Rescue, civil-defence and military medical teams lose people and time carrying casualties over ground that no ambulance can cross. They need a casualty evacuation robot: a small, battery-driven ground vehicle that an operator sends out by radio and video, that helpers load with a person on a stretcher, and that brings the person back. The stretcher belongs to the product; it comes off to be carried by hand and folds for a locker. A vehicle without power must still be pushed or towed clear. It works in rain, mud and frost.

A small special-vehicle maker that cuts, welds and machines metal builds it. Dealers sell and repair it, so running-gear wear parts come from ordinary trade stock and a failed drive is changed with hand tools. The maker has €10,000 for tooling, and its deburring drum takes nothing longer than 300 mm.

| Need | Target or limit |
|---|---|
| Yearly volume | 100 |
| Load, casualty and kit together | 200 kg |
| Kit case to carry | 470 × 350 × 210 mm, up to 15 kg |
| Empty mass | 280 kg at most |
| Length, width | 2,450 and 1,250 mm at most |
| Lying surface | 900 mm high at most |
| Clearance under hull, loaded and standing | 175 mm at least |
| Loaded climb on soil | 15°, held at 10 km/h |
| Loaded turning | on the spot, on dry hard ground |
| Parking without power, loaded | 30° |
| 75 mm stone under one corner, loaded | no corner lifts |
| Range, loaded, level soil | 10 km |
| Supply and rated drive power | 51.2 V, 6 kW |
| Stretcher | 10 kg at most, 1,250 mm folded |
| Emergency stops | one at each end, each takes a 300 N blow |
| Temperature | down to −20 °C |
| Build cost | €15,000; dealer price about €30,000 |

**Design reasoning**

**What the ground asks of each wheel**

I start from a 220 kg budget, but the pieces add up to about 253 kg: 96 for hull, carriers and battery, 37 for each corner and 8.5 for the stretcher. I therefore size everything for about 450 kg laden, or 4,415 N. Each wheel stands on 1.1 kN, and I take 3 kN as the blow of a bump.

On 15° soil with a rolling resistance of 0.08, the pull is 4,415 × (0.259 + 0.077) ≈ 1,480 N. Over four tyres of 292 mm radius that is 108 N m each.

**Short wheelbase, long stretcher**

The stretcher lies lengthwise, because crosswise it would break the width limit. Tracks would grip well, but dealers stock quad-bike tyres, so I use four 23 × 7-10 tyres. Steered wheels would need racks and links; skid steering needs only torque.

As scrubbing sideways uses up grip too, that torque is weight ÷ 4 × grip × tyre radius × wheelbase ÷ √(wheelbase² + track²). With 990 mm wheelbase, 930 mm track and a grip of 0.9, as on dry concrete, it is 211 N m a wheel. Wheels under the stretcher's clamps, 1,928 mm apart, would need 261 N m, above the motors' peak. So the wheels stay close together and the stretcher overhangs both ends.

**Gears inside the hub**

One motor a side with chains would have to cross the moving arms and take the battery's room. I put a motor in each hub. A bought 1,500 W outrunner gives 0.42 N m/A × 150 A = 63 N m at peak, far too little directly. A sun of 31 teeth drives 131 teeth in the drum through three planets on fixed pins, 4.23 to 1. After losses the wheel gets 120 N m rated, up to 13 km/h, and 250 N m peak.

The tyre's centre plane is 163 mm out from the upright. A 3 kN bump puts 489 N m into the 35 mm axle with its 14 mm bore, about 120 MPa, which suits hardened 42CrMo4. The outboard 6205 bearing sits within 3 mm of that plane and takes nearly all of that blow; a skid turn's side pull loads both wheel bearings.

Frost matters here: 40 K of cooling takes 0.09 of the 0.10 mm press between the aluminium rotor hub and its steel yoke. Four cross pins keep the drive.

**Brakes that hold, and let go**

A spring-applied 45 N m brake on each rotor gives 190 N m at the wheel; 30° needs 161 if all four share it evenly. To tow a dead vehicle, a helper takes the plug from each hub and turns a screw behind it with the same 6 mm key. It must be backed off afterwards, so that the brake can close.

**Keeping four tyres down**

A rigid frame would lift a wheel on the stone. Double wishbones with coil-over dampers give 86 mm of wheel travel. The spring is 41 N/mm and the damper moves about 0.53 as far as the wheel, so the wheel rate is near 11.6 N/mm. A 200 kg load sinks the hull 42 mm. The stone asks each wheel for 75 ÷ 4 ≈ 19 mm up or down, so all stay loaded.

**A frame of tube and cut plate**

The cost aim and 100 a year decide this: sawn and bent steel tube, laser-cut plate and one welding jig, with no press tools and four alike corners. Box-tube spines carry a tower at each end. The tower plates are 10 mm S355 because they also pass the stretcher's overhung load between the spines; at 6 mm a 3 kN bump would bring them to about 300 MPa, against 355 yield. The lower side tubes have 4 mm walls against a blow on one wheel.

The carriers are 40 × 40 × 2 tube on eight M8 bolts. At a bump each rail takes 1.33 kN, 299 mm beyond its last bolt: 398 N m, about 165 MPa at the drilled section. Crush tubes let the bolts be tightened. Each rail's inner bolt pulls up with as much as 3.3 kN, 20 mm from the end of the frame tube under the deck and 135 mm from the cross bearer. That is 58 N m, which would put about 770 MPa into the deck's 3 mm flat. A 6 mm backing plate of S355 under the deck therefore takes both nuts of a rail; alone it would see about 235 MPa.

**A stretcher that folds**

Each pole is 7075 tube, 34 × 4. With 981 N spread over 1,928 mm the moment is 236 N m, or 93 MPa before the cloth's pull. A bump takes it to about 250, against about 500 yield; the cloth's share is still to be worked out. The pole ends press on the floor of a steel channel, so the load itself holds the joint open. Off the clamps, the halves fold with their staggered feet inward, until these touch the opposite poles. Plates on edge keep the poles apart.

Milled saddles and hinged jaws hold the poles. The wing nuts are captive and sit in recesses, so a slack one cannot swing free.

**A closed hull under an open tray**

A folded steel tub holds a 51.2 V, 50 Ah battery with switchgear and controls beside it. Controllers cool through the side walls. The lid is also the kit tray: four cups locate the case and two elastic cords hold it. Its 12 screws pull a foam gasket down to steel stops, and no lead passes through.

A stop button stands at each end. Either one cuts the contactor and the brakes' supply.

**What the shop makes, and how**

Rims are spun and covers sand-cast, because mandrels and patterns fit a small tooling budget where press tools and dies would not. Gears are hobbed, the drum's teeth shaped, and axles turned and ground. Pieces up to 300 mm whose cut edges a hand meets go through the drum; the tray, end walls and spreaders get a 0.3 mm chamfer. Motors, brakes, bearings, dampers, tyres, battery and most electronics are bought.

**Build and repair**

The frame is welded first and its pivots are drilled in line. Then come the hull's electrics, arms, dampers, finished hubs and wheels, and after them tray, carriers and stretcher. Each motor has one cable with slack for wheel travel. Its plug passes a 32 mm grommet and latches in the hull's wall, so a hub is changed from outside by two pivot screws and one plug.

**Against the brief**

- Load: to be tested at 200 kg. A casualty rests on the tower plates and the deck's backing plates. If the spines alone passed on the overhang at a bump, 2.67 kN × 469 mm over their 145 mm spacing, each of an end's two tower plates would take 4.3 kN. Bent over 49 mm beside its slot, where 70 × 10 mm is left, it sees about 180 MPa, or 200 with the arms' pull, against 355 yield. The backing plates see at most 235.
- Kit case: met; 157 mm stays free between its cords and the unloaded bed.
- Mass: met by estimate, 253 of 280 kg, which leaves 27 for the stronger brakes. Length: met, 2,200 of 2,450 mm. Width: met, about 1,130 of 1,250 mm with the arms level, their widest.
- Lying surface: met, 788 of 900 mm empty and lower when loaded.
- Clearance: met if the tyres flatten by less than 25 mm, which is to be measured. Standing loaded on round tyres it is 200 mm, against 175; 156 mm at full bump.
- Climb: not shown. It takes 108 of 120 N m, up to 13 km/h, but at a rolling resistance of 0.12 it would take 121. The soil's drag and the closed hubs' heat must be measured before the gearing is settled. Near the unloaded top speed of 30 km/h much less torque is left.
- Turning: to be tested. It takes 211 of 250 N m at a grip of 0.9; a grip above 1.06 could stall it.
- Parking: missed. An even share is 161 of 190 N m, but on 30° the two uphill wheels carry only about a fifth of the weight and slip first, which leaves more than 190 N m to each downhill brake. On the verge of sliding it is 0.4 × 2,207 N × 0.292 m ≈ 258 N m, or 61 at the rotor: the brakes must grow to 80 N m, and their room and current have to be worked out.
- Stone: met, 19 of 42 mm.
- Range: to be tested. Rolling takes 98 Wh/km and, at 10 km/h, the released brakes and the controls about 18 more; from 1.6 kWh delivered I expect 14 km.
- Supply and power: met, 51.2 V and 4 × 1.5 kW.
- Stretcher: met, 8.5 kg by estimate and about 1,100 mm folded. Its bare metal clamps will mark the poles, so they need linings.
- Stops: met; 300 N gives about 145 MPa in a 5 mm bracket of 355 MPa steel, and about 210 if it lands on the button's far edge, where a 4 mm bracket would see 330.
- Towing without power: met in function, as two eye bolts of 230 kg take the 1,480 N of 15° soil, but it takes a key at four hubs, and a forgotten screw leaves a brake open. Before driving off, the control board must therefore release one brake at a time, tell from its coil current whether it had been closed, and refuse if one had not. Meanwhile that wheel's motor must hold, because on 30° the other three wheels alone would let a loaded vehicle roll. How clearly the current shows this, and whether the vehicle stays put, is to be tested on the stronger brakes.
- Trade stock and drive change: met, with quad-bike tyres, a 4 × 110 stud pattern and standard bearings.
- Rain, mud and −20 °C: to be tested. Below 0 °C the LiFePO4 cells must not be charged, by mains or by braking, so the battery needs a heater or a cold limit.
- Radio and video: radio and camera are drawn; their reach is to be tested, and a stop on a lost link has to be worked out.
- Build cost, dealer price and tooling: not costed; quotes are needed before release. Plain tube and plate, alike corners, spun rims and bought motors serve them.

**Open points**

- Not yet in the model that follows, and holding up its release: stronger brakes, the check before driving off and its test on them, the battery's frost protection, the stop on a lost link and the clamps' linings.

design.py (build123d, millimetres) builds the pieces and their assembly, and ends with product, the parts list, where each made piece names the folder of its shop programs. Its other words: bodies: what moves as one, the first standing still; joins: how the copies of a body hold; joints: a tree, each at 0 in the pose drawn; stops: copies that meet at the end of a range; loops: pins that close a linkage; couples: gears, screws, belts and cables; followers: pushed along until they touch; rolls: how it runs on the floor; springs: their two ends; cables: drawn only; order: each copy with the way it comes from, and how far; show: about six seconds of the product at work; along: threaded on before the wire is fixed; slings: cloth or cord fast to two bodies; carries: the load of its use; yearly: how many are made in a year; spec: the ratings, loads, sizes and flows of such a product; drives: what moves each axis; tools: tool points with their payload. Part 1 of 4:

FILE: design.py
"""Casualty evacuation ground robot: four geared hub motors on double wishbones under a clamped stretcher.

x runs across the vehicle, y along it (the eye bolts are at -y, the aerial at +y), z up.
"""
import math

from build123d import *


LOW = (Align.CENTER, Align.CENTER, Align.MIN)
HIGH = (Align.CENTER, Align.CENTER, Align.MAX)
SIDES = (-1, 1)
sin, cos, tan = (lambda a, f=f: f(math.radians(a)) for f in (math.sin, math.cos, math.tan))
atan = lambda rise, run: math.degrees(math.atan2(rise, run))
CLEAR = {3: 3.4, 4: 4.5, 5: 5.5, 6: 6.6, 8: 9, 10: 11}  # clearance holes
PITCH = {3: 0.5, 4: 0.7, 5: 0.8, 6: 1, 8: 1.25, 10: 1.5, 12: 1.75}
SHEET, DECK_T, PLATE = 2, 3, 4  # the usual steel thicknesses
WALL, CORNER_R = 2, 4  # wall and corner of the steel tubes
EDGE_BREAK = 0.3  # cut edges that a hand meets: chamfered on long pieces, tumbled on the others

# ---- Running gear
AXLE_Y, TYRE_R = 495, 292
PIVOT_X, LOW_Z, PIVOT_GAP = 54, 288, 144
ARM, ARM_DROP = 238, 60
DROOP = math.degrees(math.asin(ARM_DROP / ARM))
OUTER_X, OUTER_Z = PIVOT_X + ARM * cos(DROOP), LOW_Z - ARM_DROP
BUMP = 21  # unladen it stands on extended dampers; the arms rise so many degrees, 86 mm at the wheel
PIVOT_HOLE, FRAME_HOLE = 10.2, 10.5  # in machined pieces; in the frame, where they are drilled in line after welding
EYE_D, EYE_BORE, EYE_L, EYE_Y, OUTER_EYE_L = 28, 18, 24, 64.5, 45
SLEEVE_D, SLEEVE_BORE = 15.95, 10.5  # runs in the 16 mm bushes
TOWER_PLAY, FORK_PLAY = 0.4, 0.1  # lets a chamfered sleeve in; the tower plates are welded bolted to gauge sleeves
LEG, LEG_R, LEG_ANGLE = 20, 3, 13.3
LEG_L, LEG_STOCK = ARM / cos(LEG_ANGLE), 7
WEB_FROM, WEB_TO, WEB_LAP, NOTCH_AT, NOTCH_R = 16, 214, 6, 84, 37
SEAT_FROM = 98
LUG_AT, LUG_R, LUG_FOOT, LUG_GAP = (123, 44), 14, (104, 178), 21
UPRIGHT_T, UPRIGHT_W, FORK, FORK_DEEP, FORK_R = 35, 65, 48, 22, 6.5
AXLE_RISE, UPRIGHT_WINDOW, UPRIGHT_WINDOW_Z = TYRE_R - OUTER_Z, 22, 103
DAMPER_TOP = (58, 527)
SPRING_WIRE, SPRING_D, SPRING_COILS, SPRING_FIT, SPRING_FREE, SPRING_TOP = 8.5, 64, 7.5, 145, 158, 57  # 41 N/mm: the preload just bears the empty hull, and 200 kg take half the travel


def damper_foot(lift=0.0):
    """x and z of the damper's lower eye with the arm lifted by that angle."""
    a = DROOP - lift
    return PIVOT_X + LUG_AT[0] * cos(a) + LUG_AT[1] * sin(a), LOW_Z - LUG_AT[0] * sin(a) + LUG_AT[1] * cos(a)


DAMPER_L, DAMPER_SHORT = (math.dist(DAMPER_TOP, damper_foot(a)) for a in (0, BUMP))
DAMPER_LEAN, DAMPER_LEAN_BUMP = (atan(x - DAMPER_TOP[0], DAMPER_TOP[1] - z) for x, z in map(damper_foot, (0, BUMP)))
DAMPER_TUBE, DAMPER_GUIDE, DAMPER_EYE, DAMPER_ROD = 138, 14, 26, 12
BUFFER_D, BUFFER_L, BUFFER_SEAT = 28, 24, 6  # the rubber buffer stands so far above the spring's seat; at full bump the tube squeezes it to half
PERCH_T, PERCH_RECESS, PERCH_SPIGOT, PERCH_SPIGOT_H, PERCH_MOUTH = 6, (28.2, 2), (44, 36), 5, 29  # the damper's slotted collar

# ---- Frame
TUBE, TUBE_BEND, STRUT = 25, 60, 20
LOWER_WALL = 4  # the lower side tubes hold the towers against a blow on one wheel
SIDE_X, BAY_Y, BAY_LOW, BAY_HIGH = 257.5, 245, 255, 385
DECK_X, DECK_FROM, DECK_TO, DECK_Z, DECK_LIP = 130, 452, 732, 582, 25
DECK_SIDE_FROM, DECK_INNER_LIP, DECK_SLOT, DECK_SLOT_X, DECK_SLOT_Y = 480, 96, (40, 150), 48, 605
TOP_X, TOP_Y, TOP_Z, STUB_Y = DECK_X - DECK_T - TUBE / 2, 448, DECK_Z - DECK_T - TUBE / 2, 525
SPINE_W, SPINE_H, SPINE_LOW, SPINE_HIGH, POST_Y = 50, 25, 314.5, 459.5, 712.5
SPINE_WALL, BEARER_L = 3, 2 * (DECK_X - 2 * DECK_T - 1)
CROSS_Y, END_Y = 385, 351
FLARE = atan(SIDE_X - TOP_X, TOP_Y - BAY_Y)  # the bay narrows to the towers at this angle in plan
plan_x = lambda y: SIDE_X - (y - BAY_Y) * tan(FLARE)
RISE_HIGH = atan(TOP_Z - BAY_HIGH, (TOP_Y - BAY_Y) / cos(FLARE))
RISE_LOW = atan(SPINE_LOW - BAY_LOW, (CROSS_Y - BAY_Y) / cos(FLARE))
SLOPE = atan(TOP_Z - BAY_HIGH, TOP_Y - BAY_Y)
STRUT_AT = (END_Y - BAY_Y) / cos(FLARE)
STRUT_Z = BAY_LOW + STRUT_AT * tan(RISE_LOW)
STRUT_L = BAY_HIGH + STRUT_AT * tan(RISE_HIGH) - STRUT_Z
TOWER_GAP, TOWER_W, TOWER_EAR, TOWER_TOP, TOWER_SLOT, TOWER_SLOT_Z = 156, 100, 15, 460, (30, 74), 375
TOWER_T, TOWER_SCREW_L = 10, 200  # the tower plates pass the carrier's overhung load from spine to spine
GROMMET_X, GROMMET_Z, GROMMET_HOLE, GROMMET_BORE = 125, 385, 40, 32  # the plugs pass through
TUB_X, TUB_Y, TUB_LOW, TUB_HIGH = SIDE_X - TUBE / 2, 215, 242, 394
RIM_W, RIM_THICK, TUB_CORNER = 24, 6, 2 * SHEET + 1  # the tub's rim and corners
GASKET_T, GASKET_GAP, GASKET_STOP, SEAL_WASHER_T = 3, 2, 12, 1  # the foam is squeezed by a third, down to steel stops
TRAY_Z, TRAY_X, TRAY_TOP, TRAY_TOP_Y, TRAY_KNEE = TUB_HIGH + RIM_THICK + GASKET_GAP, 272, 480, 160, 428
TRAY_SCREWS = [(x, s * (TUB_Y - RIM_W / 2 - 1)) for s in SIDES for x in (-150, 0, 150)] + [(s * (TUB_X - RIM_W / 2 - 1), y) for s in SIDES for y in (-170, 0, 170)]
WINDOW, WINDOW_PITCH, WINDOW_Z, SLIT, SLIT_Z = (56, 34), 68, 451, (122, 9), 419.5
SINK_L, SINK_H, SINK_BASE, SINK_PIN_H, SINK_Y, SINK_Z = 132, 92, 12, 15, 129, 320
SINK_PIN, SINK_GAP, SINK_POST = 3, 5, 11
SINK_SCREWS = [(a * (SINK_L - SINK_POST) / 2, b * (SINK_H - SINK_POST) / 2) for a in SIDES for b in SIDES]

# ---- Hub motor
AXLE_END, AXLE_THREAD, AXLE_RELIEF, AXLE_BORE = -65, 24, 21.5, 14
SEAT_END, TAPER = -33, 1 / 10  # the nuts draw the axle's taper into the upright
COLLAR_D, COLLAR_Z, CARRIER_SEAT, AXLE_FILLET = 42, (34, 58), 32, 0.8
SLIP, RING_PRESS, CARRIER_PRESS, PIN_PRESS, YOKE_PRESS, BOND = 0.02, 0.02, 0.06, 0.04, 0.1, 0.06  # on the diameter; bearings are g6 on the axle and N7 in what turns
AXLE_NUT_H, MOTOR_CABLE, CABLE_SEAL_L = 12, 12, 20
CABLE_SLOT, CABLE_SLOT_Z = (22, 14), 46
KEY_W, KEY_H, KEY_L, KEY_DEEP, KEY_OUT, UPRIGHT_KEY, CARRIER_KEY = 10, 8, 22, 5, 3.3, -18, 74  # DIN 6885; the last two are places
INNER_BEARING, OUTER_BEARING, ROTOR_BEARING, PLANET_BEARING, SEAL = (35, 62, 14), (25, 52, 15), (30, 47, 9), (17, 40, 12), (35, 52, 7)
SHIM, PLANET_SHIM = (25, 33, 1), (17, 24, 1)  # the first is picked to leave the wheel 0.05 to 0.15 of end float
SHELL_R, SHELL_IN, SHELL_RELIEF, SHELL_LAND, RING_Z, SCREW_R, SCREWS = 113, 102.5, 107, 20, (60, 144), 108, 8
STATOR_R, STATOR_IN, STACK_Z, HEAD_H, SLOTS = 92.8, 73, (70, 105), 8, 36
POLES, MAGNET_IN, YOKE_IN, YOKE_R, YOKE_END = 32, 93.5, 96.5, 101, 117
YOKE_PIN, YOKE_PINS, YOKE_PIN_Z = (3, 10), 4, 112  # cross pins drive the aluminium hub when frost shrinks it in the steel yoke
WEB_Z, CARRIER_HUB = (COLLAR_Z[1], 65), 52
ROTOR_Z, ROTOR_WEB, ROTOR_RIM, NOSE_AF, NOSE_D, SLEEVE_OUT = (90, 119), 4, (5.5, 10), 55, 62, 33
MODULE, SUN_TEETH, PLANET_TEETH, PLANETS, BACKLASH, GEAR_Z = 1.5, 31, 50, 3, 0.06, (121, 135)
RING_TEETH, PLANET_R = SUN_TEETH + 2 * PLANET_TEETH, MODULE * (SUN_TEETH + PLANET_TEETH) / 2  # the planets' pins stand still, so the shell turns once in 4.23 turns of the rotor
SUN_BORE, SPLINE_L, PIN_HEAD, PLANET_LIP = 34, 10, 22, 36
SPIDER_T, SPIDER_ARM, SPIDER_HUB, SPIDER_END, HEX_SEAT, HEX_D = 11, 27, 44, 157.5, 26, 29.5
BOSS_R, BOSS_Z, DRUM_Z, DRUM_R, FLANGE_T, SPIGOT, SPIGOT_IN = 40, 3, 33, 100, 6, 8, 95
ORING_ROOT, ORING_SLOT, ORING_CORD = 100.95, 2.6, 2
HUB_IN, HUB_Z, HUB_R, PILOT_R, PILOT_H = 149, 178, 70, 29.9, 8
HUB_PLUG, HUB_PLUG_L, HUB_PLUG_HEAD = 16, 8.5, (20, 3)  # M16 x 1.5, flush in the pilot
STUD_R, STUD_IN, STUD_L, STUD_PITCH = 55, 15, 35, 1.25  # 4 x 110 wheel fitting, M10 x 1.25
BRAKE_R, BRAKE_BORE, BRAKE_L, BRAKE_SCREW_R, BRAKE_GAP = 69, 66, 48, 45, 0.4
PULL_R, PULL_D, RELEASE_BAR, RELEASE_Z, RELEASE_ROD, RELEASE_SCREW = 40, 8, (94, 10, 8), 53, (10, 100), (12, 16)  # the brake's hand release
RELEASE_PLAY = PITCH[12]  # in service its screw is backed off one turn from the rod, which leaves room for the lining's wear
HALL_POST, HALL_POST_R, HALL_POST_A, HALL_IN, HALL_OUT, HALL_A, BOARD_T = 8, 62, 32, 54, 92, 42, 1.6
HALL_ANGLES = (30, 0, -30)  # three slots apart, which is 120 electrical degrees
HALL_SENSOR, HALL_SEAT_R, HALL_PAD_R = (1.5, 4.1, 3.1), STATOR_R - 1.6, 88
COVER_TAP, COVER_DRILL = 12.5, 16

# ---- Wheel: 10 x 5.5 rim; z runs outward from the seam of its two halves
RIM_T, BEAD_R, RIM_R, RIM_WIDTH, RIM_OFFSET, WELL_R, LEDGE_R, RIM_BEND = 2.5, 127, 141, 140, -17.5, 106, 118, 5
RIM_PILOT, VENT_D, VENT_R, VENTS, VALVE_HOLE = 60, 25, 83, 8, 11.5
RIM_OUT, RIM_IN = RIM_WIDTH / 2 + RIM_OFFSET, RIM_WIDTH / 2 - RIM_OFFSET
WELL_OUT, SEAT_W, SEAT_TAPER, HUMP_W, HUMP_H = 11, 18, 5, 7, 2.4  # AT contour: tapered bead seats, each behind a safety hump
TREAD_PITCHES, TREAD_DEEP = 12, 12
BEAD_TOE = BEAD_R - 3  # the beads are stretched over the seats

# ---- Carrier and clamps
BOX, RAIL_X, RAIL_FROM, KNEE_Y, BRACE_ANGLE, BRACE_L = 40, 106, 470, 860, 45, 148
RAIL_Z, RAIL_BOLTS = DECK_Z + BOX / 2, (545, 665)
BACKING, BACKING_X = (50, 146, 6), -10  # under the deck, between the upper tube's end and the bearer; its middle lies inward of the bolts
BAR_Y, BAR_Z, BAR_X, WING_L, WING_ANGLE = 964, 712, 335, 203, 20
EYE_BOLT_AT, MOUTH_R = 78, 6
EYE_BOSS_D, EYE_BOSS_HEAD, EYE_BOSS_L = 25, 2, 16
CRUSH_D, CRUSH_WALL, CRUSH_L, CRUSH_HOLE = 16, 2.5, BOX - WALL, 16.5  # round each bolt through a box tube
POLE_X, POLE_Z, POLE_D, POLE_WALL, STRETCHER_L = 267, 770, 34, 4, 2200
CLAMP_W, CLAMP_BASE, CLAMP_FLOOR, CLAMP_PIN, CLAMP_LUG, CLAMP_SLOT, CLAMP_SLOT_X = 30, 18, 7, (30, -13), 8.5, 9.3, 20.5
CLAMP_LOW, HEAD_SLOT = BAR_Z + BOX / 2 - POLE_Z, 16.3
JAW_TOP, JAW_T, JAW_TAB, JAW_EYE, JAW_TONGUE, JAW_SHOULDER, JAW_OPEN = 25, 8, 42, 7.5, 9, -3, 153.5
SWING_L, SWING_TIP, SWING, NUT_TURNS = 55, (7, 1.5), 113.3, 4  # the tip is upset, so the nut stays on
NUT_SEAT_D, NUT_SEAT_DEEP = 14, 1  # the wing nut sits in a recess, so a slack bolt can't swing out
STOP_AT, STOP_BOX, STOP_FIX, STOP_ENTRY, STOP_TRAVEL = (320, 897, 668), (68, 53), (54, 40), 13.5, 5  # a stop button behind the right end of each cross bar
STOP_LEG, STOP_LEG_TOP, STOP_SEAT_W, STOP_T = 22, 726, 66, 5

# ---- Stretcher. Off the clamps it folds in half, feet inward, and the strap ties it
GRIP_D, GRIP_L, GRIP_END, GRIP_RIBS, GRIP_PITCH, GRIP_FIRST, GRIP_GROOVE, GRIP_VENT = 39, 108, 4, 18, 3.5, 8, (1.5, 0.7), 5
POLE_L = STRETCHER_L / 2 - GRIP_END
RIVET_HOLE, RIVET_FROM_END = 4.1, 20  # under each grip
HINGE_L, HINGE_BOLT, HINGE_HOLE, HINGE_TOP, HINGE_EAR, HINGE_T, HINGE_BEND, HINGE_W, FOLD = 190, 78, 8.2, 14, 10, 5, 9, POLE_D + 0.4, 90
POLE_FROM, POLE_PLUG_L, POLE_PLUG_PLAY = 4, 100, 0.3  # the pole's end swings clear of its fellow; a bonded plug fills it
FOOT_Y, FOOT_BOLT, FOOT_W, FOOT_T, FOOT_H, FOOT_TOP, FOOT_SOLE, FOOT_BEND = (-585, 685), 28, 25, 3, 115, 66, 26, 12  # staggered
SPREADER_T, SPREADER_SEAT, SPREADER_UNDER, SPREADER_DEEP, SPREADER_TOP, SPREADER_DROP = 16, 7, 10, 22, -20, 34
FOOT_Z = -POLE_D / 2 - SPREADER_UNDER
SPREADER_Y = (FOOT_Y[0] + FOOT_BOLT, FOOT_Y[1] - FOOT_BOLT)
BED_T, BED_L, BED_WRAP, BED_HEM, END_HEM = 0.8, 1866, 55, 12, 15
CUTOUTS, CUTOUT_X, CUTOUT_R = ((-725, -478), (-143, 143), (525, 785)), 220, 40
STRAP_W, STRAP_T, STRAP_L, STRAP_X = 50, 1.5, 310, 205

# ---- Kit case
CASE_X, CASE_W, CASE_L, CASE_R, CASE_WALL, CASE_LIP = -70, 330, 450, 28, 4, 10
CASE_Z, CASE_FOOT, CASE_BASE_H, CASE_LID_H, LATCH_Y, LATCH_W = TRAY_Z + SHEET, 8, 150, 60, 161, 46
CASE_FEET, CASE_FOOT_D, CUP_D, CUP_H = [(a * (CASE_W / 2 - 45), b * (CASE_L / 2 - 45)) for a in SIDES for b in SIDES], 30, 36, 6

# ---- Electrics: the battery in the middle of the tub, switchgear in the aisle on its right, controls on its left
PACK, PACK_EAR, PACK_SCREW_X, PACK_POLES, PACK_POLE_Z, PACK_POLE = (245, 370, 138), 26, 137, (-70, 140), 108, (16, 14)
SLEEPER = (480, 25, 10)
SLEEPER_Y, PACK_Z = (PACK[1] - SLEEPER[1]) / 2, TUB_LOW + SHEET + SLEEPER[2]
AISLE_X, AISLE_W, AISLE_NOTCH, AISLE_SCREW_X, EAR_T = 167, 82, (26, 28), (163, 188), 4
CONTACTOR_AT, CONTACTOR_EARS, FUSE_AT, FUSE_EARS, PRECHARGE_AT, PRECHARGE_EARS, FUSEBOX_AT, FUSEBOX_EARS = (0, 0), 72, (-21, -106), 84, (18, -106), 64, (0, 102), 100
RADIO_AT, RADIO_EARS, CONVERTER_AT, CONVERTER_EARS = (0, 116), 84, (0, -116), 84
BOARD, BOARD_HOLES, BOARD_POST = (130, 80), (120, 70), 10
ISOLATOR_Z, ISOLATOR_HOLE, ISOLATOR_STUDS, ISOLATOR_SPINDLE = 340, 22.3, 26, (6, 6, 14)
GLAND_HOLE, CHARGE_Y, VENT_Y, CHARGE_Z = 20.2, -32, 32, 288
MOTOR_HOLE, MOTOR_SOCKET_X, MOTOR_SOCKET_Z = 25.2, 150, 320
PANEL_SEAL, PANEL_SEAL_FREE = 1, 1.3  # a flat rubber ring under everything that passes the tub's wall, squeezed and free
SIGNAL_GLAND_X, STOP_SOCKET_X, SIGNAL_Z = (-130, -165), -200, 278
THERMAL_T, THERMAL_GAP = 1, 0.8
CONTROLLER_T, PLUG_H, MOTOR_PLUG, POWER_PLUG, SIGNAL_PLUG = 32, 12, 36, -5, -42
CAMERA_AT, CAMERA_EARS = (62, 713), 22
AERIAL_AT, AERIAL_L = 50, 300  # along the far left wing
CORD, HOOK_WIRE, HOOK_R, HOOK_L, HOOK_COIL = 8, 3, 13, 58, 16


# ---------------------------------------------------------------- sketches
def outline(points, plane=Plane.XY):
    """A closed outline; a third number rounds that corner."""
    with BuildSketch(plane) as sketch:
        Polygon(*[p[:2] for p in points], align=None)
        for p in points:
            if p[2:] and p[2]:
                fillet(sketch.vertices().sort_by_distance((p[0], p[1], 0))[0], p[2])
    return sketch.sketch


def both(points):
    """The right half of an outline, and its mirror image."""
    return [*points, *[(-p[0], *p[1:]) for p in points[::-1] if p[0]]]


def strip(points, t, plane=Plane.XZ):
    """The section of bent sheet. points: one face, with the inner radius of each bend; the metal lies to its right."""
    ways = [Vector(b[0] - a[0], b[1] - a[1]).normalized() for a, b in zip(points, points[1:])]
    near, far = [], []
    for p, u, v in zip(points, [ways[0], *ways], [*ways, ways[-1]]):
        out = Vector(u.Y + v.Y, -u.X - v.X) * (t / (1 + u.dot(v)))
        inner, outer = (p[2], p[2] + t) if p[2:] else (0, 0)
        left = u.cross(v).Z > 0
        near.append((p[0], p[1], inner if left else outer))
        far.append((p[0] + out.X, p[1] + out.Y, outer if left else inner))
    return outline(near + far[::-1], plane)


def box_section(w, h, plane, r=CORNER_R, wall=WALL):
    with BuildSketch(plane) as sketch:
        RectangleRounded(w, h, r)
        RectangleRounded(w - 2 * wall, h - 2 * wall, r - wall, mode=Mode.SUBTRACT)
    return sketch.sketch


def ring(outer, inner, plane=Plane.XY):
    with BuildSketch(plane) as sketch:
        Circle(outer / 2)
        Circle(inner / 2, mode=Mode.SUBTRACT)
    return sketch.sketch


def circles(d, places, plane=Plane.XY):
    with BuildSketch(plane) as sketch:
        with Locations(*places):
            Circle(d / 2)
    return sketch.sketch


def on_circle(r, count, start=0):
    return [(r * cos(start + 360 * k / count), r * sin(start + 360 * k / count)) for k in range(count)]


def pair(at, span):
    """Two screws, span apart along y."""
    return [(at[0], at[1] + s * span / 2) for s in SIDES]


ALONG_Y = Plane((0, 0, 0), (1, 0, 0), (0, 1, 0))


# ---------------------------------------------------------------- frame
def side_path(*half):
    return [(x, -y, z) for x, y, z in half[::-1]] + list(half)


UPPER_PATH = side_path((0, BAY_Y, 0), (TOP_X - SIDE_X, TOP_Y, TOP_Z - BAY_HIGH), (TOP_X - SIDE_X, STUB_Y, TOP_Z - BAY_HIGH))
LOWER_PATH = side_path((0, BAY_Y, 0), (plan_x(CROSS_Y) - SIDE_X, CROSS_Y, SPINE_LOW - BAY_LOW), (SPINE_W / 2 - SIDE_X, CROSS_Y, SPINE_LOW - BAY_LOW))


def bent_tube(points, wall):
    with BuildPart() as tube:
        with BuildLine() as path:
            FilletPolyline(*points, radius=TUBE_BEND)
        sweep(ring(TUBE, TUBE - 2 * wall, Plane(points[0], z_dir=Vector(points[1]) - Vector(points[0]))), path.wire())
    return tube.part


def make_upper_tube():
    return bent_tube(UPPER_PATH, WALL)


def make_lower_tube():
    return bent_tube(LOWER_PATH, LOWER_WALL)


def make_strut():
    with BuildPart() as strut:
        extrude(ring(STRUT, STRUT - 2 * WALL), STRUT_L)
        for z, rise in ((0, RISE_LOW), (STRUT_L, RISE_HIGH)):  # notched to the side tubes
            with Locations(Location((0, 0, z), (0, 90 - rise, 0))):
                Cylinder(TUBE / 2, 4 * TUBE, mode=Mode.SUBTRACT)
    return strut.part


SPINE_FROM = END_Y + SHEET / 2
SPINE_HIGH_L, SPINE_LOW_L = POST_Y + SPINE_H / 2 - SHEET - SPINE_FROM, AXLE_Y + TOWER_GAP / 2 + TOWER_T - SPINE_FROM
POST_L = DECK_Z - DECK_T - SPINE_HIGH - SPINE_H / 2


def mitred(w, h, length, start=0, end=0, about="x", wall=WALL):
    """Box tube along y from 0 to length; the cuts lean by start and end degrees, toward z (about x) or toward x."""
    lean = lambda a: (0, cos(a), -sin(a)) if about == "x" else (-sin(a), cos(a), 0)
    with BuildPart() as tube:
        extrude(box_section(w, h, ALONG_Y.offset(-w), wall=wall), length + 2 * w)
        split(bisect_by=Plane((0, 0, 0), z_dir=lean(start)), keep=Keep.TOP)
        split(bisect_by=Plane((0, length, 0), z_dir=lean(end)), keep=Keep.BOTTOM)
    return tube.part


def make_upper_spine():
    return mitred(SPINE_W, SPINE_H, SPINE_HIGH_L, wall=SPINE_WALL)


def make_lower_spine():
    return mitred(SPINE_W, SPINE_H, SPINE_LOW_L, wall=SPINE_WALL)


def make_post():
    return mitred(SPINE_W, SPINE_H, POST_L, wall=SPINE_WALL)


def make_bearer():  # under the deck, from the post to both rails
    with BuildPart() as bearer:
        extrude(box_section(LEG, LEG, Plane.YZ, LEG_R), BEARER_L / 2, both=True)
    return bearer.part


def make_spine_cap():
    with BuildPart() as cap:
        with BuildSketch():
            RectangleRounded(SPINE_W, SPINE_H, CORNER_R)
        extrude(amount=SHEET)
    return cap.part


def make_tower_plate():
    """Origin between the lower pivots."""
    x, top, notch = PIVOT_X + TOWER_EAR, TOWER_TOP - LOW_Z, SPINE_HIGH - SPINE_H / 2 - LOW_Z
    half = [(x, -TOWER_EAR, TOWER_EAR - 1), (x, 12, 8), (TOWER_W / 2, 28, 12), (TOWER_W / 2, PIVOT_GAP - 28, 12), (x, PIVOT_GAP - 12, 8),
            (x, PIVOT_GAP + 12, 12), (SPINE_W / 2 + 8, top, 4), (SPINE_W / 2 + 0.1, top), (SPINE_W / 2 + 0.1, notch, 2)]
    with BuildPart() as plate:
        extrude(outline(both(half)), TOWER_T)
        with BuildSketch():
            with Locations((0, TOWER_SLOT_Z - LOW_Z)):
                RectangleRounded(*TOWER_SLOT, 12)
            with Locations((0, SPINE_LOW - LOW_Z)):
                RectangleRounded(SPINE_W + 0.2, SPINE_H + 0.2, CORNER_R)
            with Locations(*[(s * PIVOT_X, z) for s in SIDES for z in (0, PIVOT_GAP)]):
                Circle(FRAME_HOLE / 2)
        extrude(amount=TOWER_T, mode=Mode.SUBTRACT)
    return plate.part


def make_damper_bracket():
    """Stands on the upper spine and carries the deck."""
    x, z = DAMPER_TOP[0], DAMPER_TOP[1] - SPINE_HIGH - SPINE_H / 2
    with BuildPart() as bracket:
        extrude(outline(both([(21, 0), (21, z - 32, 10), (x + 16, z - 10, 12), (x + 16, POST_L)])), PLATE)
        extrude(circles(FRAME_HOLE, [(s * x, z) for s in SIDES]), PLATE, mode=Mode.SUBTRACT)
    return bracket.part


def make_deck():
    """Origin on its top face, at the inner end."""
    length, bend = DECK_TO - DECK_FROM, 2 * DECK_T
    y = lambda at: at - DECK_FROM
    with BuildPart() as deck:
        half = [(DECK_INNER_LIP, bend), (DECK_INNER_LIP, bend + 2), (DECK_INNER_LIP + DECK_T, bend + 2), (DECK_INNER_LIP + DECK_T, 0), (DECK_X - bend - 2, 0, 3),
                (DECK_X - bend - 2, y(DECK_SIDE_FROM)), (DECK_X - bend, y(DECK_SIDE_FROM)), (DECK_X - bend, length - bend - 2), (DECK_X - bend - 2, length - bend - 2), (DECK_X - bend - 2, length - bend)]
        extrude(outline(both(half)), -DECK_T)
        lip = lambda plane: strip([(-bend - 1, -DECK_T), (-DECK_T, -DECK_T, DECK_T), (-DECK_T, -DECK_LIP)][::-1], DECK_T, plane)
        extrude(lip(Plane((0, 0, 0), (0, -1, 0), (-1, 0, 0))), DECK_INNER_LIP, both=True)
        extrude(lip(Plane((0, length, 0), (0, 1, 0), (1, 0, 0))), DECK_X - bend - 2, both=True)
        side = length - bend - 2 - y(DECK_SIDE_FROM)
        for s in SIDES:
            extrude(lip(Plane((s * DECK_X, y(DECK_SIDE_FROM) + side / 2, 0), (s, 0, 0), (0, -s, 0))), side / 2, both=True)
        with BuildSketch():
            with Locations(*[(s * DECK_SLOT_X, y(DECK_SLOT_Y)) for s in SIDES]):
                RectangleRounded(*DECK_SLOT, 6)
            with Locations(*[(s * RAIL_X, y(at)) for s in SIDES for at in RAIL_BOLTS]):
                Circle(CLEAR[8] / 2)
            with Locations(*[(CAMERA_AT[0] + s * CAMERA_EARS / 2, y(CAMERA_AT[1])) for s in SIDES]):
                Circle(CLEAR[4] / 2)  # for the camera
        extrude(amount=-DECK_T, mode=Mode.SUBTRACT)
    return deck.part


def make_slope_panel():
    """Lies between the upper tubes; y runs up the slope from the bay's corner."""
    run = (TOP_Y - BAY_Y) / cos(SLOPE)
    taper = atan(SIDE_X - TOP_X, run)
    edge = lambda s: (SIDE_X - s * tan(taper) - TUBE / 2 / cos(taper), s)
    foot, head = (TUB_Y - BAY_Y + SHEET / 2 * sin(SLOPE)) / cos(SLOPE), (DECK_FROM - BAY_Y - SHEET / 2 * sin(SLOPE)) / cos(SLOPE)
    with BuildPart() as panel:
        extrude(outline(both([(TUB_X - 12, foot), (TUB_X - 12, 10), edge(30), edge(run - 30), (DECK_INNER_LIP, head - 6), (DECK_INNER_LIP, head)])), SHEET / 2, both=True)
    return panel.part


def make_cheek_panel():
    """Closes the corner between the side tubes and the strut."""
    top = lambda u: (u, BAY_HIGH - BAY_LOW + u * tan(RISE_HIGH) - TUBE / 2 / cos(RISE_HIGH))
    low = lambda u: (u, u * tan(RISE_LOW) + TUBE / 2 / cos(RISE_LOW))
    end = STRUT_AT - STRUT / 2
    with BuildPart() as panel:
        extrude(outline([(-10, 22), low(22), low(end), top(end), top(-10)]), SHEET / 2, both=True)
    return panel.part


def make_end_wall():
    """Stands between the struts; its origin is at the lower tubes' height."""
    x = plan_x(END_Y) - STRUT / 2
    top = BAY_HIGH + (END_Y - SHEET / 2 - BAY_Y) * tan(SLOPE) - SHEET / 2 / cos(SLOPE) - STRUT_Z
    with BuildPart() as wall:
        extrude(outline(both([(x - 22, -6), (x, 26), (x, top - 34), (x - 14, top)])), SHEET / 2, both=True)
        extrude(circles(GROMMET_HOLE, [(s * GROMMET_X, GROMMET_Z - STRUT_Z) for s in (-1, 0, 1)]), SHEET, both=True, mode=Mode.SUBTRACT)
    return wall.part


def make_tub():
    """The closed room for battery and electronics. Origin under its floor."""
    high = TUB_HIGH - TUB_LOW
    z = lambda at: at - TUB_LOW
    wall = lambda half, plane: strip([(SHEET - half, high), (SHEET - half, SHEET, SHEET), (half - SHEET, SHEET, SHEET), (half - SHEET, high)], SHEET, plane)
    with BuildPart() as tub:
        extrude(wall(TUB_X, Plane.XZ), TUB_Y - TUB_CORNER, both=True)
        extrude(wall(TUB_Y, Plane.YZ), TUB_X - TUB_CORNER, both=True)
        extrude(circles(CLEAR[5], [(s * SINK_Y + u, z(SINK_Z) + v) for s in SIDES for u, v in SINK_SCREWS], Plane.YZ), TUB_X, both=True, mode=Mode.SUBTRACT)
        for d, places in ((MOTOR_HOLE, [(s * MOTOR_SOCKET_X, z(MOTOR_SOCKET_Z)) for s in SIDES]), (GLAND_HOLE, [(STOP_SOCKET_X, z(SIGNAL_Z))])):
            extrude(circles(d, places, Plane.XZ), TUB_Y, both=True, mode=Mode.SUBTRACT)
        extrude(circles(GLAND_HOLE, [(x, z(SIGNAL_Z)) for x in SIGNAL_GLAND_X], Plane.XZ), -TUB_Y, mode=Mode.SUBTRACT)
        for d, places in ((ISOLATOR_HOLE, [(0, z(ISOLATOR_Z))]), (GLAND_HOLE, [(y, z(CHARGE_Z)) for y in (CHARGE_Y, VENT_Y)])):
            extrude(circles(d, places, Plane.YZ), TUB_X, mode=Mode.SUBTRACT)
    return tub.part


def make_tub_corner():  # welded tight between two walls and the floor
    with BuildPart() as bar:
        Box(TUB_CORNER, TUB_CORNER, TUB_HIGH - TUB_LOW, align=LOW)
    return bar.part


def rim_frame(thickness, hole):
    with BuildPart() as frame:
        with BuildSketch():
            RectangleRounded(2 * TUB_X, 2 * TUB_Y, 3)
            RectangleRounded(2 * (TUB_X - RIM_W), 2 * (TUB_Y - RIM_W), 10, mode=Mode.SUBTRACT)
            with Locations(*TRAY_SCREWS):
                Circle(hole / 2, mode=Mode.SUBTRACT)
        extrude(amount=thickness)
    return frame.part


def make_tub_rim():  # tapped M6
    return rim_frame(RIM_THICK, 6)


def make_tray_gasket():
    return rim_frame(GASKET_T, GASKET_STOP + 0.5)


def make_tray():
    """The tub's lid and the load bed, with lattice sides."""
    z = lambda at: at - TRAY_Z
    x, top = TRAY_X - SHEET, z(TRAY_TOP)
    with BuildPart() as tray:
        extrude(strip([(-x, top), (-x, SHEET, SHEET), (x, SHEET, SHEET), (x, top)], SHEET), TUB_Y, both=True)
        extrude(outline(both([(TUB_Y, -1), (TUB_Y, z(TRAY_KNEE), 6), (TRAY_TOP_Y, top, 6)]), Plane.YZ), TRAY_X, both=True, mode=Mode.INTERSECT)
        low, high, first = z(WINDOW_Z) - WINDOW[1] / 2, z(WINDOW_Z) + WINDOW[1] / 2, 2.5 * WINDOW_PITCH - WINDOW[0] / 2
        with BuildSketch(Plane.YZ):
            with Locations((0, z(WINDOW_Z))), GridLocations(WINDOW_PITCH, 0, 4, 1):
                RectangleRounded(*WINDOW, 3)
            with Locations((0, z(SLIT_Z))), GridLocations(2 * WINDOW_PITCH, 0, 3, 1):
                RectangleRounded(*SLIT, 3)
            for s in SIDES:
                add(outline([(s * first, low, 3), (s * (first + 49), low, 3), (s * (first + 13), high, 3), (s * first, high, 3)]))
        extrude(amount=TRAY_X, both=True, mode=Mode.SUBTRACT)
        extrude(circles(CLEAR[6], TRAY_SCREWS), SHEET, mode=Mode.SUBTRACT)
    return tray.part


def make_foot_cup():  # keeps the case from sliding
    with BuildPart() as cup:
        extrude(ring(CUP_D, CUP_D - 2 * WALL), CUP_H)
    return cup.part


def make_thermal_pad():  # passes the controller's heat to the wall and seals round its screws
    with BuildPart() as pad:
        with BuildSketch():
            RectangleRounded(SINK_L + 2, SINK_H + 2, 4)
            with Locations(*SINK_SCREWS):
                Circle(CLEAR[5] / 2, mode=Mode.SUBTRACT)
        extrude(amount=-THERMAL_T)
    return pad.part


def sink_slots(size):
    """Where the cutter passes, between a corner post at each end."""
    count = (size - 2 * SINK_POST + SINK_PIN) // (SINK_PIN + SINK_GAP)
    step = (size - 2 * SINK_POST - SINK_GAP) / (count - 1)
    return [(k - (count - 1) / 2) * step for k in range(count)]


def make_heat_sink():
    with BuildPart() as sink:
        Box(SINK_L, SINK_H, SINK_BASE + SINK_PIN_H, align=LOW)
        with BuildSketch(Plane.XY.offset(SINK_BASE)):
            with Locations(*[(x, 0) for x in sink_slots(SINK_L)]):
                Rectangle(SINK_GAP, SINK_H)
            with Locations(*[(0, y) for y in sink_slots(SINK_H)]):
                Rectangle(SINK_L, SINK_GAP)
        extrude(amount=SINK_PIN_H, mode=Mode.SUBTRACT)
        extrude(circles(CLEAR[5], SINK_SCREWS), SINK_BASE + SINK_PIN_H, mode=Mode.SUBTRACT)
    return sink.part


# ---------------------------------------------------------------- wishbones
def make_arm_leg():
    with BuildPart() as leg:
        extrude(box_section(LEG, LEG, Plane.YZ.offset(LEG_STOCK), LEG_R), LEG_L - 2 * LEG_STOCK)
        for x in (0, LEG_L):  # notched to the eyes
            extrude(circles(EYE_D, [(0, 0)], Plane((x, 0, 0), z_dir=(-sin(LEG_ANGLE), cos(LEG_ANGLE), 0))), LEG, both=True, mode=Mode.SUBTRACT)
    return leg.part


def eye(length):
    with BuildPart() as part:
        extrude(ring(EYE_D, EYE_BORE), length / 2, both=True)
        chamfer(part.edges().filter_by(GeomType.CIRCLE), 0.5)
    return part.part


def make_inner_eye():
    return eye(EYE_L)


def make_outer_eye():
    return eye(OUTER_EYE_L)


def make_arm_tube():
    with BuildPart() as tube:
        extrude(ring(EYE_D, EYE_D - 2 * WALL), EYE_Y - EYE_L / 2, both=True)
    return tube.part


leg_y = lambda s: EYE_Y - s * tan(LEG_ANGLE)


def make_arm_web():
    """Top plate of the upper arm, notched for the spring."""
    with BuildPart() as web:
        extrude(outline([(s, side * (leg_y(s) + WEB_LAP), 3) for s, side in ((WEB_FROM, -1), (WEB_TO, -1), (WEB_TO, 1), (WEB_FROM, 1))]), SHEET)
        with BuildSketch():
            tip = NOTCH_AT + NOTCH_R * sin(LEG_ANGLE), NOTCH_R * cos(LEG_ANGLE)
            mouth = tip[1] + tip[0] * tan(LEG_ANGLE)
            with BuildLine():
                Polyline(tip, (0, mouth), (0, -mouth), (tip[0], -tip[1]))
                ThreePointArc((tip[0], -tip[1]), (NOTCH_AT + NOTCH_R, 0), tip)
            make_face()
        extrude(amount=SHEET, mode=Mode.SUBTRACT)
    return web.part


def make_arm_seat():
    """Plate of the lower arm, under the damper's lugs."""
    with BuildPart() as seat:
        extrude(outline([(s, side * (leg_y(s) + WEB_LAP), 3) for s, side in ((SEAT_FROM, -1), (WEB_TO, -1), (WEB_TO, 1), (SEAT_FROM, 1))]), DECK_T)
    return seat.part


def make_damper_lug():
    """Origin at its hole."""
    foot = LEG / 2 + DECK_T - LUG_AT[1]
    with BuildPart() as lug:
        extrude(outline([(LUG_FOOT[0] - LUG_AT[0], foot), (LUG_FOOT[1] - LUG_AT[0], foot), (LUG_FOOT[1] - LUG_AT[0], foot + 3), (-11, 29, LUG_R)]), PLATE / 2, both=True)
        Hole(FRAME_HOLE / 2)
    return lug.part


def sleeve(length):
    with BuildPart() as part:
        extrude(ring(SLEEVE_D, SLEEVE_BORE), length / 2, both=True)
        chamfer(part.edges().filter_by(GeomType.CIRCLE).group_by(SortBy.RADIUS)[-1], 0.5)
    return part.part


def make_inner_sleeve():
    return sleeve(TOWER_GAP - TOWER_PLAY)


def make_outer_sleeve():
    return sleeve(FORK - FORK_PLAY)


INNER_D, ROTOR_D, OUTER_D = (bearing[0] - SLIP for bearing in (INNER_BEARING, ROTOR_BEARING, OUTER_BEARING))
taper_r = lambda z: (INNER_D + z * TAPER) / 2


def make_upright():
    """Origin at its lower pivot."""
    with BuildPart() as upright:
        with BuildSketch(Plane.XZ):
            with Locations((0, PIVOT_GAP / 2)):
                SlotCenterToCenter(PIVOT_GAP, UPRIGHT_T, rotation=90)
            with Locations((0, 0), (0, PIVOT_GAP)):
                Circle(PIVOT_HOLE / 2, mode=Mode.SUBTRACT)
        extrude(amount=UPRIGHT_W / 2, both=True)
        with BuildSketch(Plane.YZ):
            with Locations((0, 0), (0, PIVOT_GAP)):
                RectangleRounded(FORK, 2 * FORK_DEEP, FORK_R)
            with Locations((0, -FORK_DEEP), (0, PIVOT_GAP + FORK_DEEP)):
                Rectangle(FORK, 2 * FORK_DEEP)
            with Locations((0, UPRIGHT_WINDOW_Z)):
                Circle(UPRIGHT_WINDOW / 2)
            with Locations((0, AXLE_RISE)):
                Rectangle(INNER_D / 2 + KEY_OUT, KEY_W, align=(Align.MIN, Align.CENTER))
        extrude(amount=UPRIGHT_T, both=True, mode=Mode.SUBTRACT)
        with Locations(Location((0, 0, AXLE_RISE), (0, 90, 0))):
            Cone(taper_r(-UPRIGHT_T), taper_r(0), UPRIGHT_T, mode=Mode.SUBTRACT)
    return upright.part


def make_spring():
    with BuildPart() as spring:
        extrude(ring(SPRING_D, SPRING_D - 2 * SPRING_WIRE), SPRING_FIT)
    return spring.part


def make_damper_body():
    """Hangs down from its eye."""
    guide = DAMPER_GUIDE - DAMPER_TUBE
    with BuildPart() as body:
        revolve(outline([(0, -8), (9, -8), (9, -23), (19, -23, 2), (22, -28), (22, 5 - SPRING_TOP), (33, 5 - SPRING_TOP, 1), (33, -SPRING_TOP), (22, -SPRING_TOP), (22, -SPRING_TOP - 8),
                         (17, -SPRING_TOP - 8), (17, -DAMPER_TUBE, 2), (DAMPER_ROD / 2 + 0.03, -DAMPER_TUBE), (DAMPER_ROD / 2 + 0.03, guide), (14, guide), (14, -40), (0, -40)], Plane.XZ), Axis.Z)
        with Locations((0, 0, -38)), PolarLocations(23, 6):
            Box(6, 7, 20, mode=Mode.SUBTRACT)  # notches of the preload ring
        extrude(circles(DAMPER_EYE, [(0, 0)], Plane.XZ), LUG_GAP / 2 - 0.2, both=True)
        extrude(circles(PIVOT_HOLE, [(0, 0)], Plane.XZ), LUG_GAP, both=True, mode=Mode.SUBTRACT)
    return body.part


def damper_angle(length):
    """The angle at the lower arm's pivot between the eyes of a damper of that length."""
    top, foot = math.dist(DAMPER_TOP, (PIVOT_X, LOW_Z)), math.hypot(*LUG_AT)
    return math.degrees(math.acos((top ** 2 + foot ** 2 - length ** 2) / (2 * top * foot)))


SPRING_SEAT = DAMPER_L - SPRING_TOP - SPRING_FIT
BUFFER_MEETS = damper_angle(DAMPER_L) - damper_angle(SPRING_SEAT + BUFFER_SEAT + BUFFER_L + DAMPER_TUBE)  # from this lift of the arm to full bump the buffer gives


def make_damper_rod():
    """Stands up from its eye: rod, the buffer's seat and piston."""
    piston, seat, flange = DAMPER_L - DAMPER_TUBE + DAMPER_GUIDE, SPRING_SEAT + BUFFER_SEAT, SPRING_SEAT - PERCH_T + PERCH_RECESS[1]
    with BuildPart() as rod:
        revolve(outline([(0, 8), (9, 8), (9, SPRING_SEAT - 11), (14, SPRING_SEAT - 11), (14, flange), (9, flange), (9, SPRING_SEAT + 3), (BUFFER_D / 2, SPRING_SEAT + 3), (BUFFER_D / 2, seat),
                         (DAMPER_ROD / 2, seat), (DAMPER_ROD / 2, piston), (13.95, piston), (13.95, piston + 12), (0, piston + 12)], Plane.XZ), Axis.Z)
        extrude(circles(DAMPER_EYE, [(0, 0)], Plane.XZ), LUG_GAP / 2 - 0.2, both=True)
        extrude(circles(PIVOT_HOLE, [(0, 0)], Plane.XZ), LUG_GAP, both=True, mode=Mode.SUBTRACT)
    return rod.part


def make_damper_buffer():  # grips the rod, inside the spring
    with BuildPart() as buffer:
        extrude(ring(BUFFER_D, DAMPER_ROD), BUFFER_L)
        fillet(buffer.edges().group_by(Axis.Z)[-1].sort_by(SortBy.RADIUS)[-1], 3)
    return buffer.part


def make_damper_collar():
    """The slotted lower spring seat, which lies at z = 0. Its spigot centres the spring, and its recess locks it over the rod's flange."""
    with BuildPart() as collar:
        with BuildSketch():
            Circle(33)
            with Locations((20, 0)):
                SlotCenterToCenter(40, 18.1, mode=Mode.SUBTRACT)
        extrude(amount=-PERCH_T)
        with BuildSketch():
            add(ring(*PERCH_SPIGOT))
            Rectangle(PERCH_SPIGOT[0], PERCH_MOUTH, align=(Align.MIN, Align.CENTER), mode=Mode.SUBTRACT)  # passes the buffer
        extrude(amount=PERCH_SPIGOT_H)
        extrude(circles(PERCH_RECESS[0], [(0, 0)], Plane.XY.offset(-PERCH_T)), PERCH_RECESS[1], mode=Mode.SUBTRACT)
    return collar.part


# ---------------------------------------------------------------- hub motor
SPIDER_Z, ROTOR_BEARINGS_END, OUTER_Z_FROM = GEAR_Z[1] + PLANET_SHIM[2], ROTOR_Z[0] + 2 * ROTOR_BEARING[2], SPIDER_END + SHIM[2]
OUTER_Z_END, HEX_FROM = OUTER_Z_FROM + OUTER_BEARING[2], SPIDER_Z - 0.5
AXLE_INBOARD = [(AXLE_THREAD / 2 - 1.2, AXLE_END), (AXLE_THREAD / 2, AXLE_END + 1.2), (AXLE_THREAD / 2, SEAT_END), (taper_r(SEAT_END), SEAT_END), (INNER_D / 2, 0),
                (INNER_D / 2, COLLAR_Z[0], AXLE_FILLET), (COLLAR_D / 2, COLLAR_Z[0])]
AXLE_OUTBOARD = [(COLLAR_D / 2, COLLAR_Z[1]), (CARRIER_SEAT / 2, COLLAR_Z[1], AXLE_FILLET), (CARRIER_SEAT / 2, ROTOR_Z[0]), (ROTOR_D / 2, ROTOR_Z[0], 0.4), (ROTOR_D / 2, HEX_FROM - 2), (HEX_D / 2, HEX_FROM),
                 (HEX_D / 2, SPIDER_END - 0.8), (HEX_D / 2 - 0.8, SPIDER_END), (OUTER_D / 2, SPIDER_END, 0.4), (OUTER_D / 2, OUTER_Z_END - 1), (OUTER_D / 2 - 0.6, OUTER_Z_END)]
AXLE_RELIEF_W, RELEASE_BORE, RELEASE_TAP = 4, RELEASE_SCREW[0] - PITCH[12], 25
RELEASE_SCREW_Z = RELEASE_Z + RELEASE_ROD[1] + RELEASE_PLAY + RELEASE_SCREW[1]
KEYWAYS = ((UPRIGHT_KEY, INNER_D / 2 - KEY_DEEP), (CARRIER_KEY, CARRIER_SEAT / 2 - KEY_DEEP))  # place and floor


def hex_section(af, z):
    with BuildSketch(Plane.XY.offset(z)) as section:
        RegularPolygon(af / 2, 6, major_radius=False)
    return section.sketch


def flats(af, z, length):
    """What a mill takes off round a hexagon, as a tool to subtract."""
    with BuildPart() as waste:
        extrude(circles(1.5 * af, [(0, 0)], Plane.XY.offset(z)), length)
        extrude(hex_section(af, z), length, mode=Mode.SUBTRACT)
    return waste.part


def make_axle():
    with BuildPart() as axle:
        revolve(outline([(0, CABLE_SLOT_Z), (AXLE_BORE / 2, CABLE_SLOT_Z), (AXLE_BORE / 2, AXLE_END), *AXLE_INBOARD, *AXLE_OUTBOARD, (0, OUTER_Z_END)], Plane.XZ), Axis.Z)
        extrude(ring(INNER_D, AXLE_RELIEF, Plane.XY.offset(SEAT_END)), -AXLE_RELIEF_W, mode=Mode.SUBTRACT)
        add(flats(HEX_SEAT, HEX_FROM, SPIDER_END - HEX_FROM), mode=Mode.SUBTRACT)  # takes the planet carrier's torque
        for at, floor in KEYWAYS:
            with BuildSketch(Plane.YZ.offset(floor)):
                with Locations((0, at)):
                    SlotOverall(KEY_L, KEY_W, rotation=90)
            extrude(amount=KEY_DEEP, mode=Mode.SUBTRACT)
        with BuildSketch(Plane.YZ):  # the leads come out of the bore here, beside the release bar
            with Locations((0, CABLE_SLOT_Z)):
                SlotOverall(*CABLE_SLOT, rotation=90)
        extrude(amount=COLLAR_D, both=True, mode=Mode.SUBTRACT)
        add(tapped(RELEASE_SCREW[0], [(0, 0)], Plane.XY.offset(OUTER_Z_END), RELEASE_TAP, OUTER_Z_END - CABLE_SLOT_Z), mode=Mode.SUBTRACT)
    return axle.part


def tapped(d, places, plane, thread, drill):
    """Blind tapped holes that go against the plane's normal, as a tool to subtract."""
    with BuildPart() as holes:
        extrude(circles(d, places, plane), -thread)
        extrude(circles(d - PITCH[d], places, plane), -drill)
    return holes.part


COVER_SCREWS = on_circle(SCREW_R, SCREWS, 180 / SCREWS)


def flank(teeth, root, tip, thin, steps=2):
    """Radius and angle of points up one side of a 20 degree involute tooth that stands on +x; thin: what it lacks at the pitch circle."""
    pitch = MODULE * teeth / 2
    base = pitch * cos(20)
    involute = lambda r: math.tan(math.acos(min(1, base / r))) - math.acos(min(1, base / r))
    low = max(root, base)
    return [(r, math.degrees((math.pi * MODULE / 2 - thin) / (2 * pitch) + involute(pitch) - involute(r))) for r in [root] * (root < base) + [low + (tip - low) * k / steps for k in range(steps + 1)]]


def gear_section(teeth, root, tip, thin, z):
    side, step = flank(teeth, root, tip, thin), 360 / teeth
    spot = lambda r, a: (r * cos(a), r * sin(a))
    with BuildLine() as tooth:
        for s in SIDES:
            ThreePointArc(*[spot(r, s * a) for r, a in side[-3:]])
            if side[3:]:
                Line(*[spot(r, s * a) for r, a in side[:2]])
        ThreePointArc(*[spot(tip, s * side[-1][1]) for s in (-1, 0, 1)])
        ThreePointArc(*[spot(root, a) for a in (side[0][1], step / 2, step - side[0][1])])
    with BuildSketch(Plane.XY.offset(z)) as section:
        with BuildLine():
            add([edge.rotate(Axis.Z, k * step) for k in range(teeth) for edge in tooth.edges()])
        make_face()
    return section.sketch


root_r, tip_r = (lambda teeth: MODULE * (teeth / 2 - 1.25)), (lambda teeth: MODULE * (teeth / 2 + 1))
GEAR_W, RING_TIP, SPLINE_R = GEAR_Z[1] - GEAR_Z[0], MODULE * (RING_TEETH / 2 - 1), MODULE * SUN_TEETH / 2 - 0.5
RING_GAPS = (RING_TEETH, RING_TIP - 0.2, MODULE * (RING_TEETH / 2 + 1.25), -BACKLASH)

SPLINE_GAPS = (SUN_TEETH, root_r(SUN_TEETH), SPLINE_R + 0.5, -BACKLASH / 2)
PLANET_ANGLES = [360 * k / PLANETS for k in range(PLANETS)]
PLANET_PINS = on_circle(PLANET_R, PLANETS)
SHELL_BORE = [(SHELL_IN + 0.8, RING_Z[1]), (SHELL_IN, RING_Z[1] - 0.8), (SHELL_IN, GEAR_Z[1]), (RING_TIP, GEAR_Z[1]), (RING_TIP, GEAR_Z[0]), (SHELL_RELIEF, GEAR_Z[0]),
              (SHELL_RELIEF, RING_Z[0] + SHELL_LAND), (SHELL_IN, RING_Z[0] + SHELL_LAND), (SHELL_IN, RING_Z[0] + 0.8), (SHELL_IN + 0.8, RING_Z[0])]


def make_gear_shell():
    """The hub's drum, with the ring gear's teeth cut in it."""
    with BuildPart() as shell:
        revolve(outline([(SHELL_R, RING_Z[0]), (SHELL_R, RING_Z[1]), *SHELL_BORE], Plane.XZ), Axis.Z)
        extrude(gear_section(*RING_GAPS, GEAR_Z[0]), GEAR_W, mode=Mode.SUBTRACT)
        for plane in (Plane.XY.offset(RING_Z[1]), -Plane.XY.offset(RING_Z[0])):
            add(tapped(5, COVER_SCREWS, plane, COVER_TAP, COVER_DRILL), mode=Mode.SUBTRACT)
    return shell.part


SUN_FROM = ROTOR_Z[1] - SPLINE_L
SUN_BLANK = [(SPLINE_R - 0.6, SUN_FROM), (SPLINE_R, SUN_FROM + 0.6), (SPLINE_R, ROTOR_Z[1]), (tip_r(SUN_TEETH), ROTOR_Z[1]), (tip_r(SUN_TEETH), GEAR_Z[1] - 0.5), (tip_r(SUN_TEETH) - 0.5, GEAR_Z[1])]


def make_sun_gear():
    """Turned down at one end, its teeth are the spline in the rotor hub."""
    with BuildPart() as sun:
        extrude(gear_section(SUN_TEETH, root_r(SUN_TEETH), tip_r(SUN_TEETH) + 0.2, BACKLASH, SUN_FROM), GEAR_Z[1] - SUN_FROM)
        revolve(outline([(SUN_BORE / 2, SUN_FROM), *SUN_BLANK, (SUN_BORE / 2, GEAR_Z[1])], Plane.XZ), Axis.Z, mode=Mode.INTERSECT)
    return sun.part


PLANET_SEAT_R, PLANET_BEARING_Z = (PLANET_BEARING[1] - RING_PRESS) / 2, GEAR_Z[1] - PLANET_BEARING[2]
PLANET_BORE = [(PLANET_SEAT_R + 0.6, GEAR_Z[1]), (PLANET_SEAT_R, GEAR_Z[1] - 0.6), (PLANET_SEAT_R, PLANET_BEARING_Z), (PLANET_LIP / 2, PLANET_BEARING_Z), (PLANET_LIP / 2, GEAR_Z[0])]


def make_planet_gear():
    with BuildPart() as planet:
        extrude(gear_section(PLANET_TEETH, root_r(PLANET_TEETH), tip_r(PLANET_TEETH), BACKLASH, GEAR_Z[0]), GEAR_W)
        revolve(outline([(0, GEAR_Z[1]), *PLANET_BORE, (0, GEAR_Z[0])], Plane.XZ), Axis.Z, mode=Mode.SUBTRACT)
    return planet.part


PIN_D, PIN_END = PLANET_BEARING[0] - SLIP / 2, SPIDER_Z + SPIDER_T
PIN_PROFILE = [(PIN_D / 2 - 0.6, PIN_END), (PIN_D / 2, PIN_END - 1), (PIN_D / 2, PLANET_BEARING_Z), (PIN_HEAD / 2, PLANET_BEARING_Z), (PIN_HEAD / 2, GEAR_Z[0])]


def make_planet_pin():
    return turned([(0, PIN_END), *PIN_PROFILE, (0, GEAR_Z[0])])


def spider_outline():
    with BuildSketch(Plane.XY.offset(SPIDER_Z)) as sketch:
        Circle(SPIDER_HUB / 2 + 2)
        with PolarLocations(PLANET_R / 2, PLANETS):
            SlotCenterToCenter(PLANET_R, SPIDER_ARM)
        fillet(sketch.vertices().filter_by(lambda v: math.hypot(v.X, v.Y) < SPIDER_HUB / 2 + 3 and min(abs(-v.X * sin(a) + v.Y * cos(a)) for a in PLANET_ANGLES) > 1), 11)
    return sketch.sketch


SPIDER_BOSS = [(SPIDER_HUB / 2 - 1, SPIDER_END), (SPIDER_HUB / 2, SPIDER_END - 1), (SPIDER_HUB / 2, PIN_END, 1), (SPIDER_HUB / 2 + 2, PIN_END)]


def make_planet_carrier():
    """On the axle's hexagon; retaining compound fills the play."""
    with BuildPart() as spider:
        extrude(spider_outline(), SPIDER_T)
        add(turned([(0, SPIDER_END), *SPIDER_BOSS, (SPIDER_HUB / 2 + 2, SPIDER_Z), (0, SPIDER_Z)]))
        extrude(hex_section(HEX_SEAT + BOND, SPIDER_Z), SPIDER_END - SPIDER_Z, mode=Mode.SUBTRACT)
        extrude(circles(PIN_D - PIN_PRESS, PLANET_PINS, Plane.XY.offset(SPIDER_Z)), SPIDER_T, mode=Mode.SUBTRACT)
    return spider.part


ROTOR_SEAT_R, RIM_SEAT_R, ROTOR_FLOOR, SPLINE_BORE = (ROTOR_BEARING[1] - RING_PRESS) / 2, YOKE_IN + YOKE_PRESS / 2, ROTOR_Z[1] - ROTOR_WEB, root_r(SUN_TEETH) + 0.6
ROTOR_NOSE = [(NOSE_AF / 2 - 1, ROTOR_Z[0]), (NOSE_D / 2, ROTOR_Z[0] + 5), (NOSE_D / 2, ROTOR_FLOOR)]
ROTOR_LIP = [(RIM_SEAT_R - 0.6, YOKE_END - ROTOR_RIM[1]), (RIM_SEAT_R, YOKE_END - ROTOR_RIM[1] + 1), (RIM_SEAT_R, YOKE_END), (YOKE_IN + 2.5, YOKE_END), (YOKE_IN + 2.5, ROTOR_Z[1])]
ROTOR_BORE = [(ROTOR_SEAT_R + 0.6, ROTOR_Z[0]), (ROTOR_SEAT_R, ROTOR_Z[0] + 0.6), (ROTOR_SEAT_R, ROTOR_BEARINGS_END), (SPLINE_BORE, ROTOR_BEARINGS_END), (SPLINE_BORE, ROTOR_Z[1])]
YOKE_PIN_SEATS = [Plane((x, y, YOKE_PIN_Z), (0, 0, 1), (x, y, 0)) for x, y in on_circle(YOKE_R, YOKE_PINS, 180 / YOKE_PINS)]


def yoke_pin_holes():
    """Right through the yoke and the hub's rim, as a tool to subtract."""
    with BuildPart() as holes:
        with Locations(*YOKE_PIN_SEATS):
            Cylinder(YOKE_PIN[0] / 2, 2 * YOKE_PIN[1] + 2)
    return holes.part


def make_rotor_hub():
    """Its bearings find the axle before the magnets reach the stator. The tapered hexagon drives the brake's disc, and the closed web keeps the gears' grease off it."""
    rim_in = YOKE_IN - ROTOR_RIM[0]
    with BuildPart() as hub:
        revolve(outline([*ROTOR_NOSE, (rim_in, ROTOR_FLOOR), (rim_in, ROTOR_LIP[0][1]), *ROTOR_LIP, *ROTOR_BORE[::-1]], Plane.XZ), Axis.Z)
        add(flats(NOSE_AF, ROTOR_Z[0], ROTOR_FLOOR - 1 - ROTOR_Z[0]), mode=Mode.SUBTRACT)
        extrude(gear_section(*SPLINE_GAPS, ROTOR_BEARINGS_END), ROTOR_Z[1] - ROTOR_BEARINGS_END, mode=Mode.SUBTRACT)
        add(yoke_pin_holes(), mode=Mode.SUBTRACT)
    return hub.part


ROTOR_SLEEVE = (ROTOR_BEARING[0] + 0.1, SLEEVE_OUT, SPIDER_Z - ROTOR_BEARINGS_END)


def make_rotor_sleeve():
    """Under the sun gear, from the rotor's bearings to the planet carrier."""
    return bored(*ROTOR_SLEEVE)


SPIGOT_R = SHELL_IN - 0.04
INNER_SEAT_R, OUTER_SEAT_R = ((bearing[1] - RING_PRESS) / 2 for bearing in (INNER_BEARING, OUTER_BEARING))
SEAL_Z, BEARING_Z, DRUM_IN = BOSS_Z + 4, COLLAR_Z[0] - INNER_BEARING[2], DRUM_Z + 7
INNER_COVER_OUT = [(BOSS_R - 1, BOSS_Z), (BOSS_R, BOSS_Z + 1), (BOSS_R, DRUM_Z, 3), (DRUM_R, DRUM_Z + 2, 4), (DRUM_R, RING_Z[0] - FLANGE_T, 1), (SHELL_R - 1, RING_Z[0] - FLANGE_T), (SHELL_R, RING_Z[0] - FLANGE_T + 1)]
INNER_COVER_SPIGOT = [(SPIGOT_R - 0.6, RING_Z[0] + SPIGOT), (SPIGOT_R, RING_Z[0] + SPIGOT - 0.6), (SPIGOT_R, RING_Z[0]), (SHELL_R, RING_Z[0])]
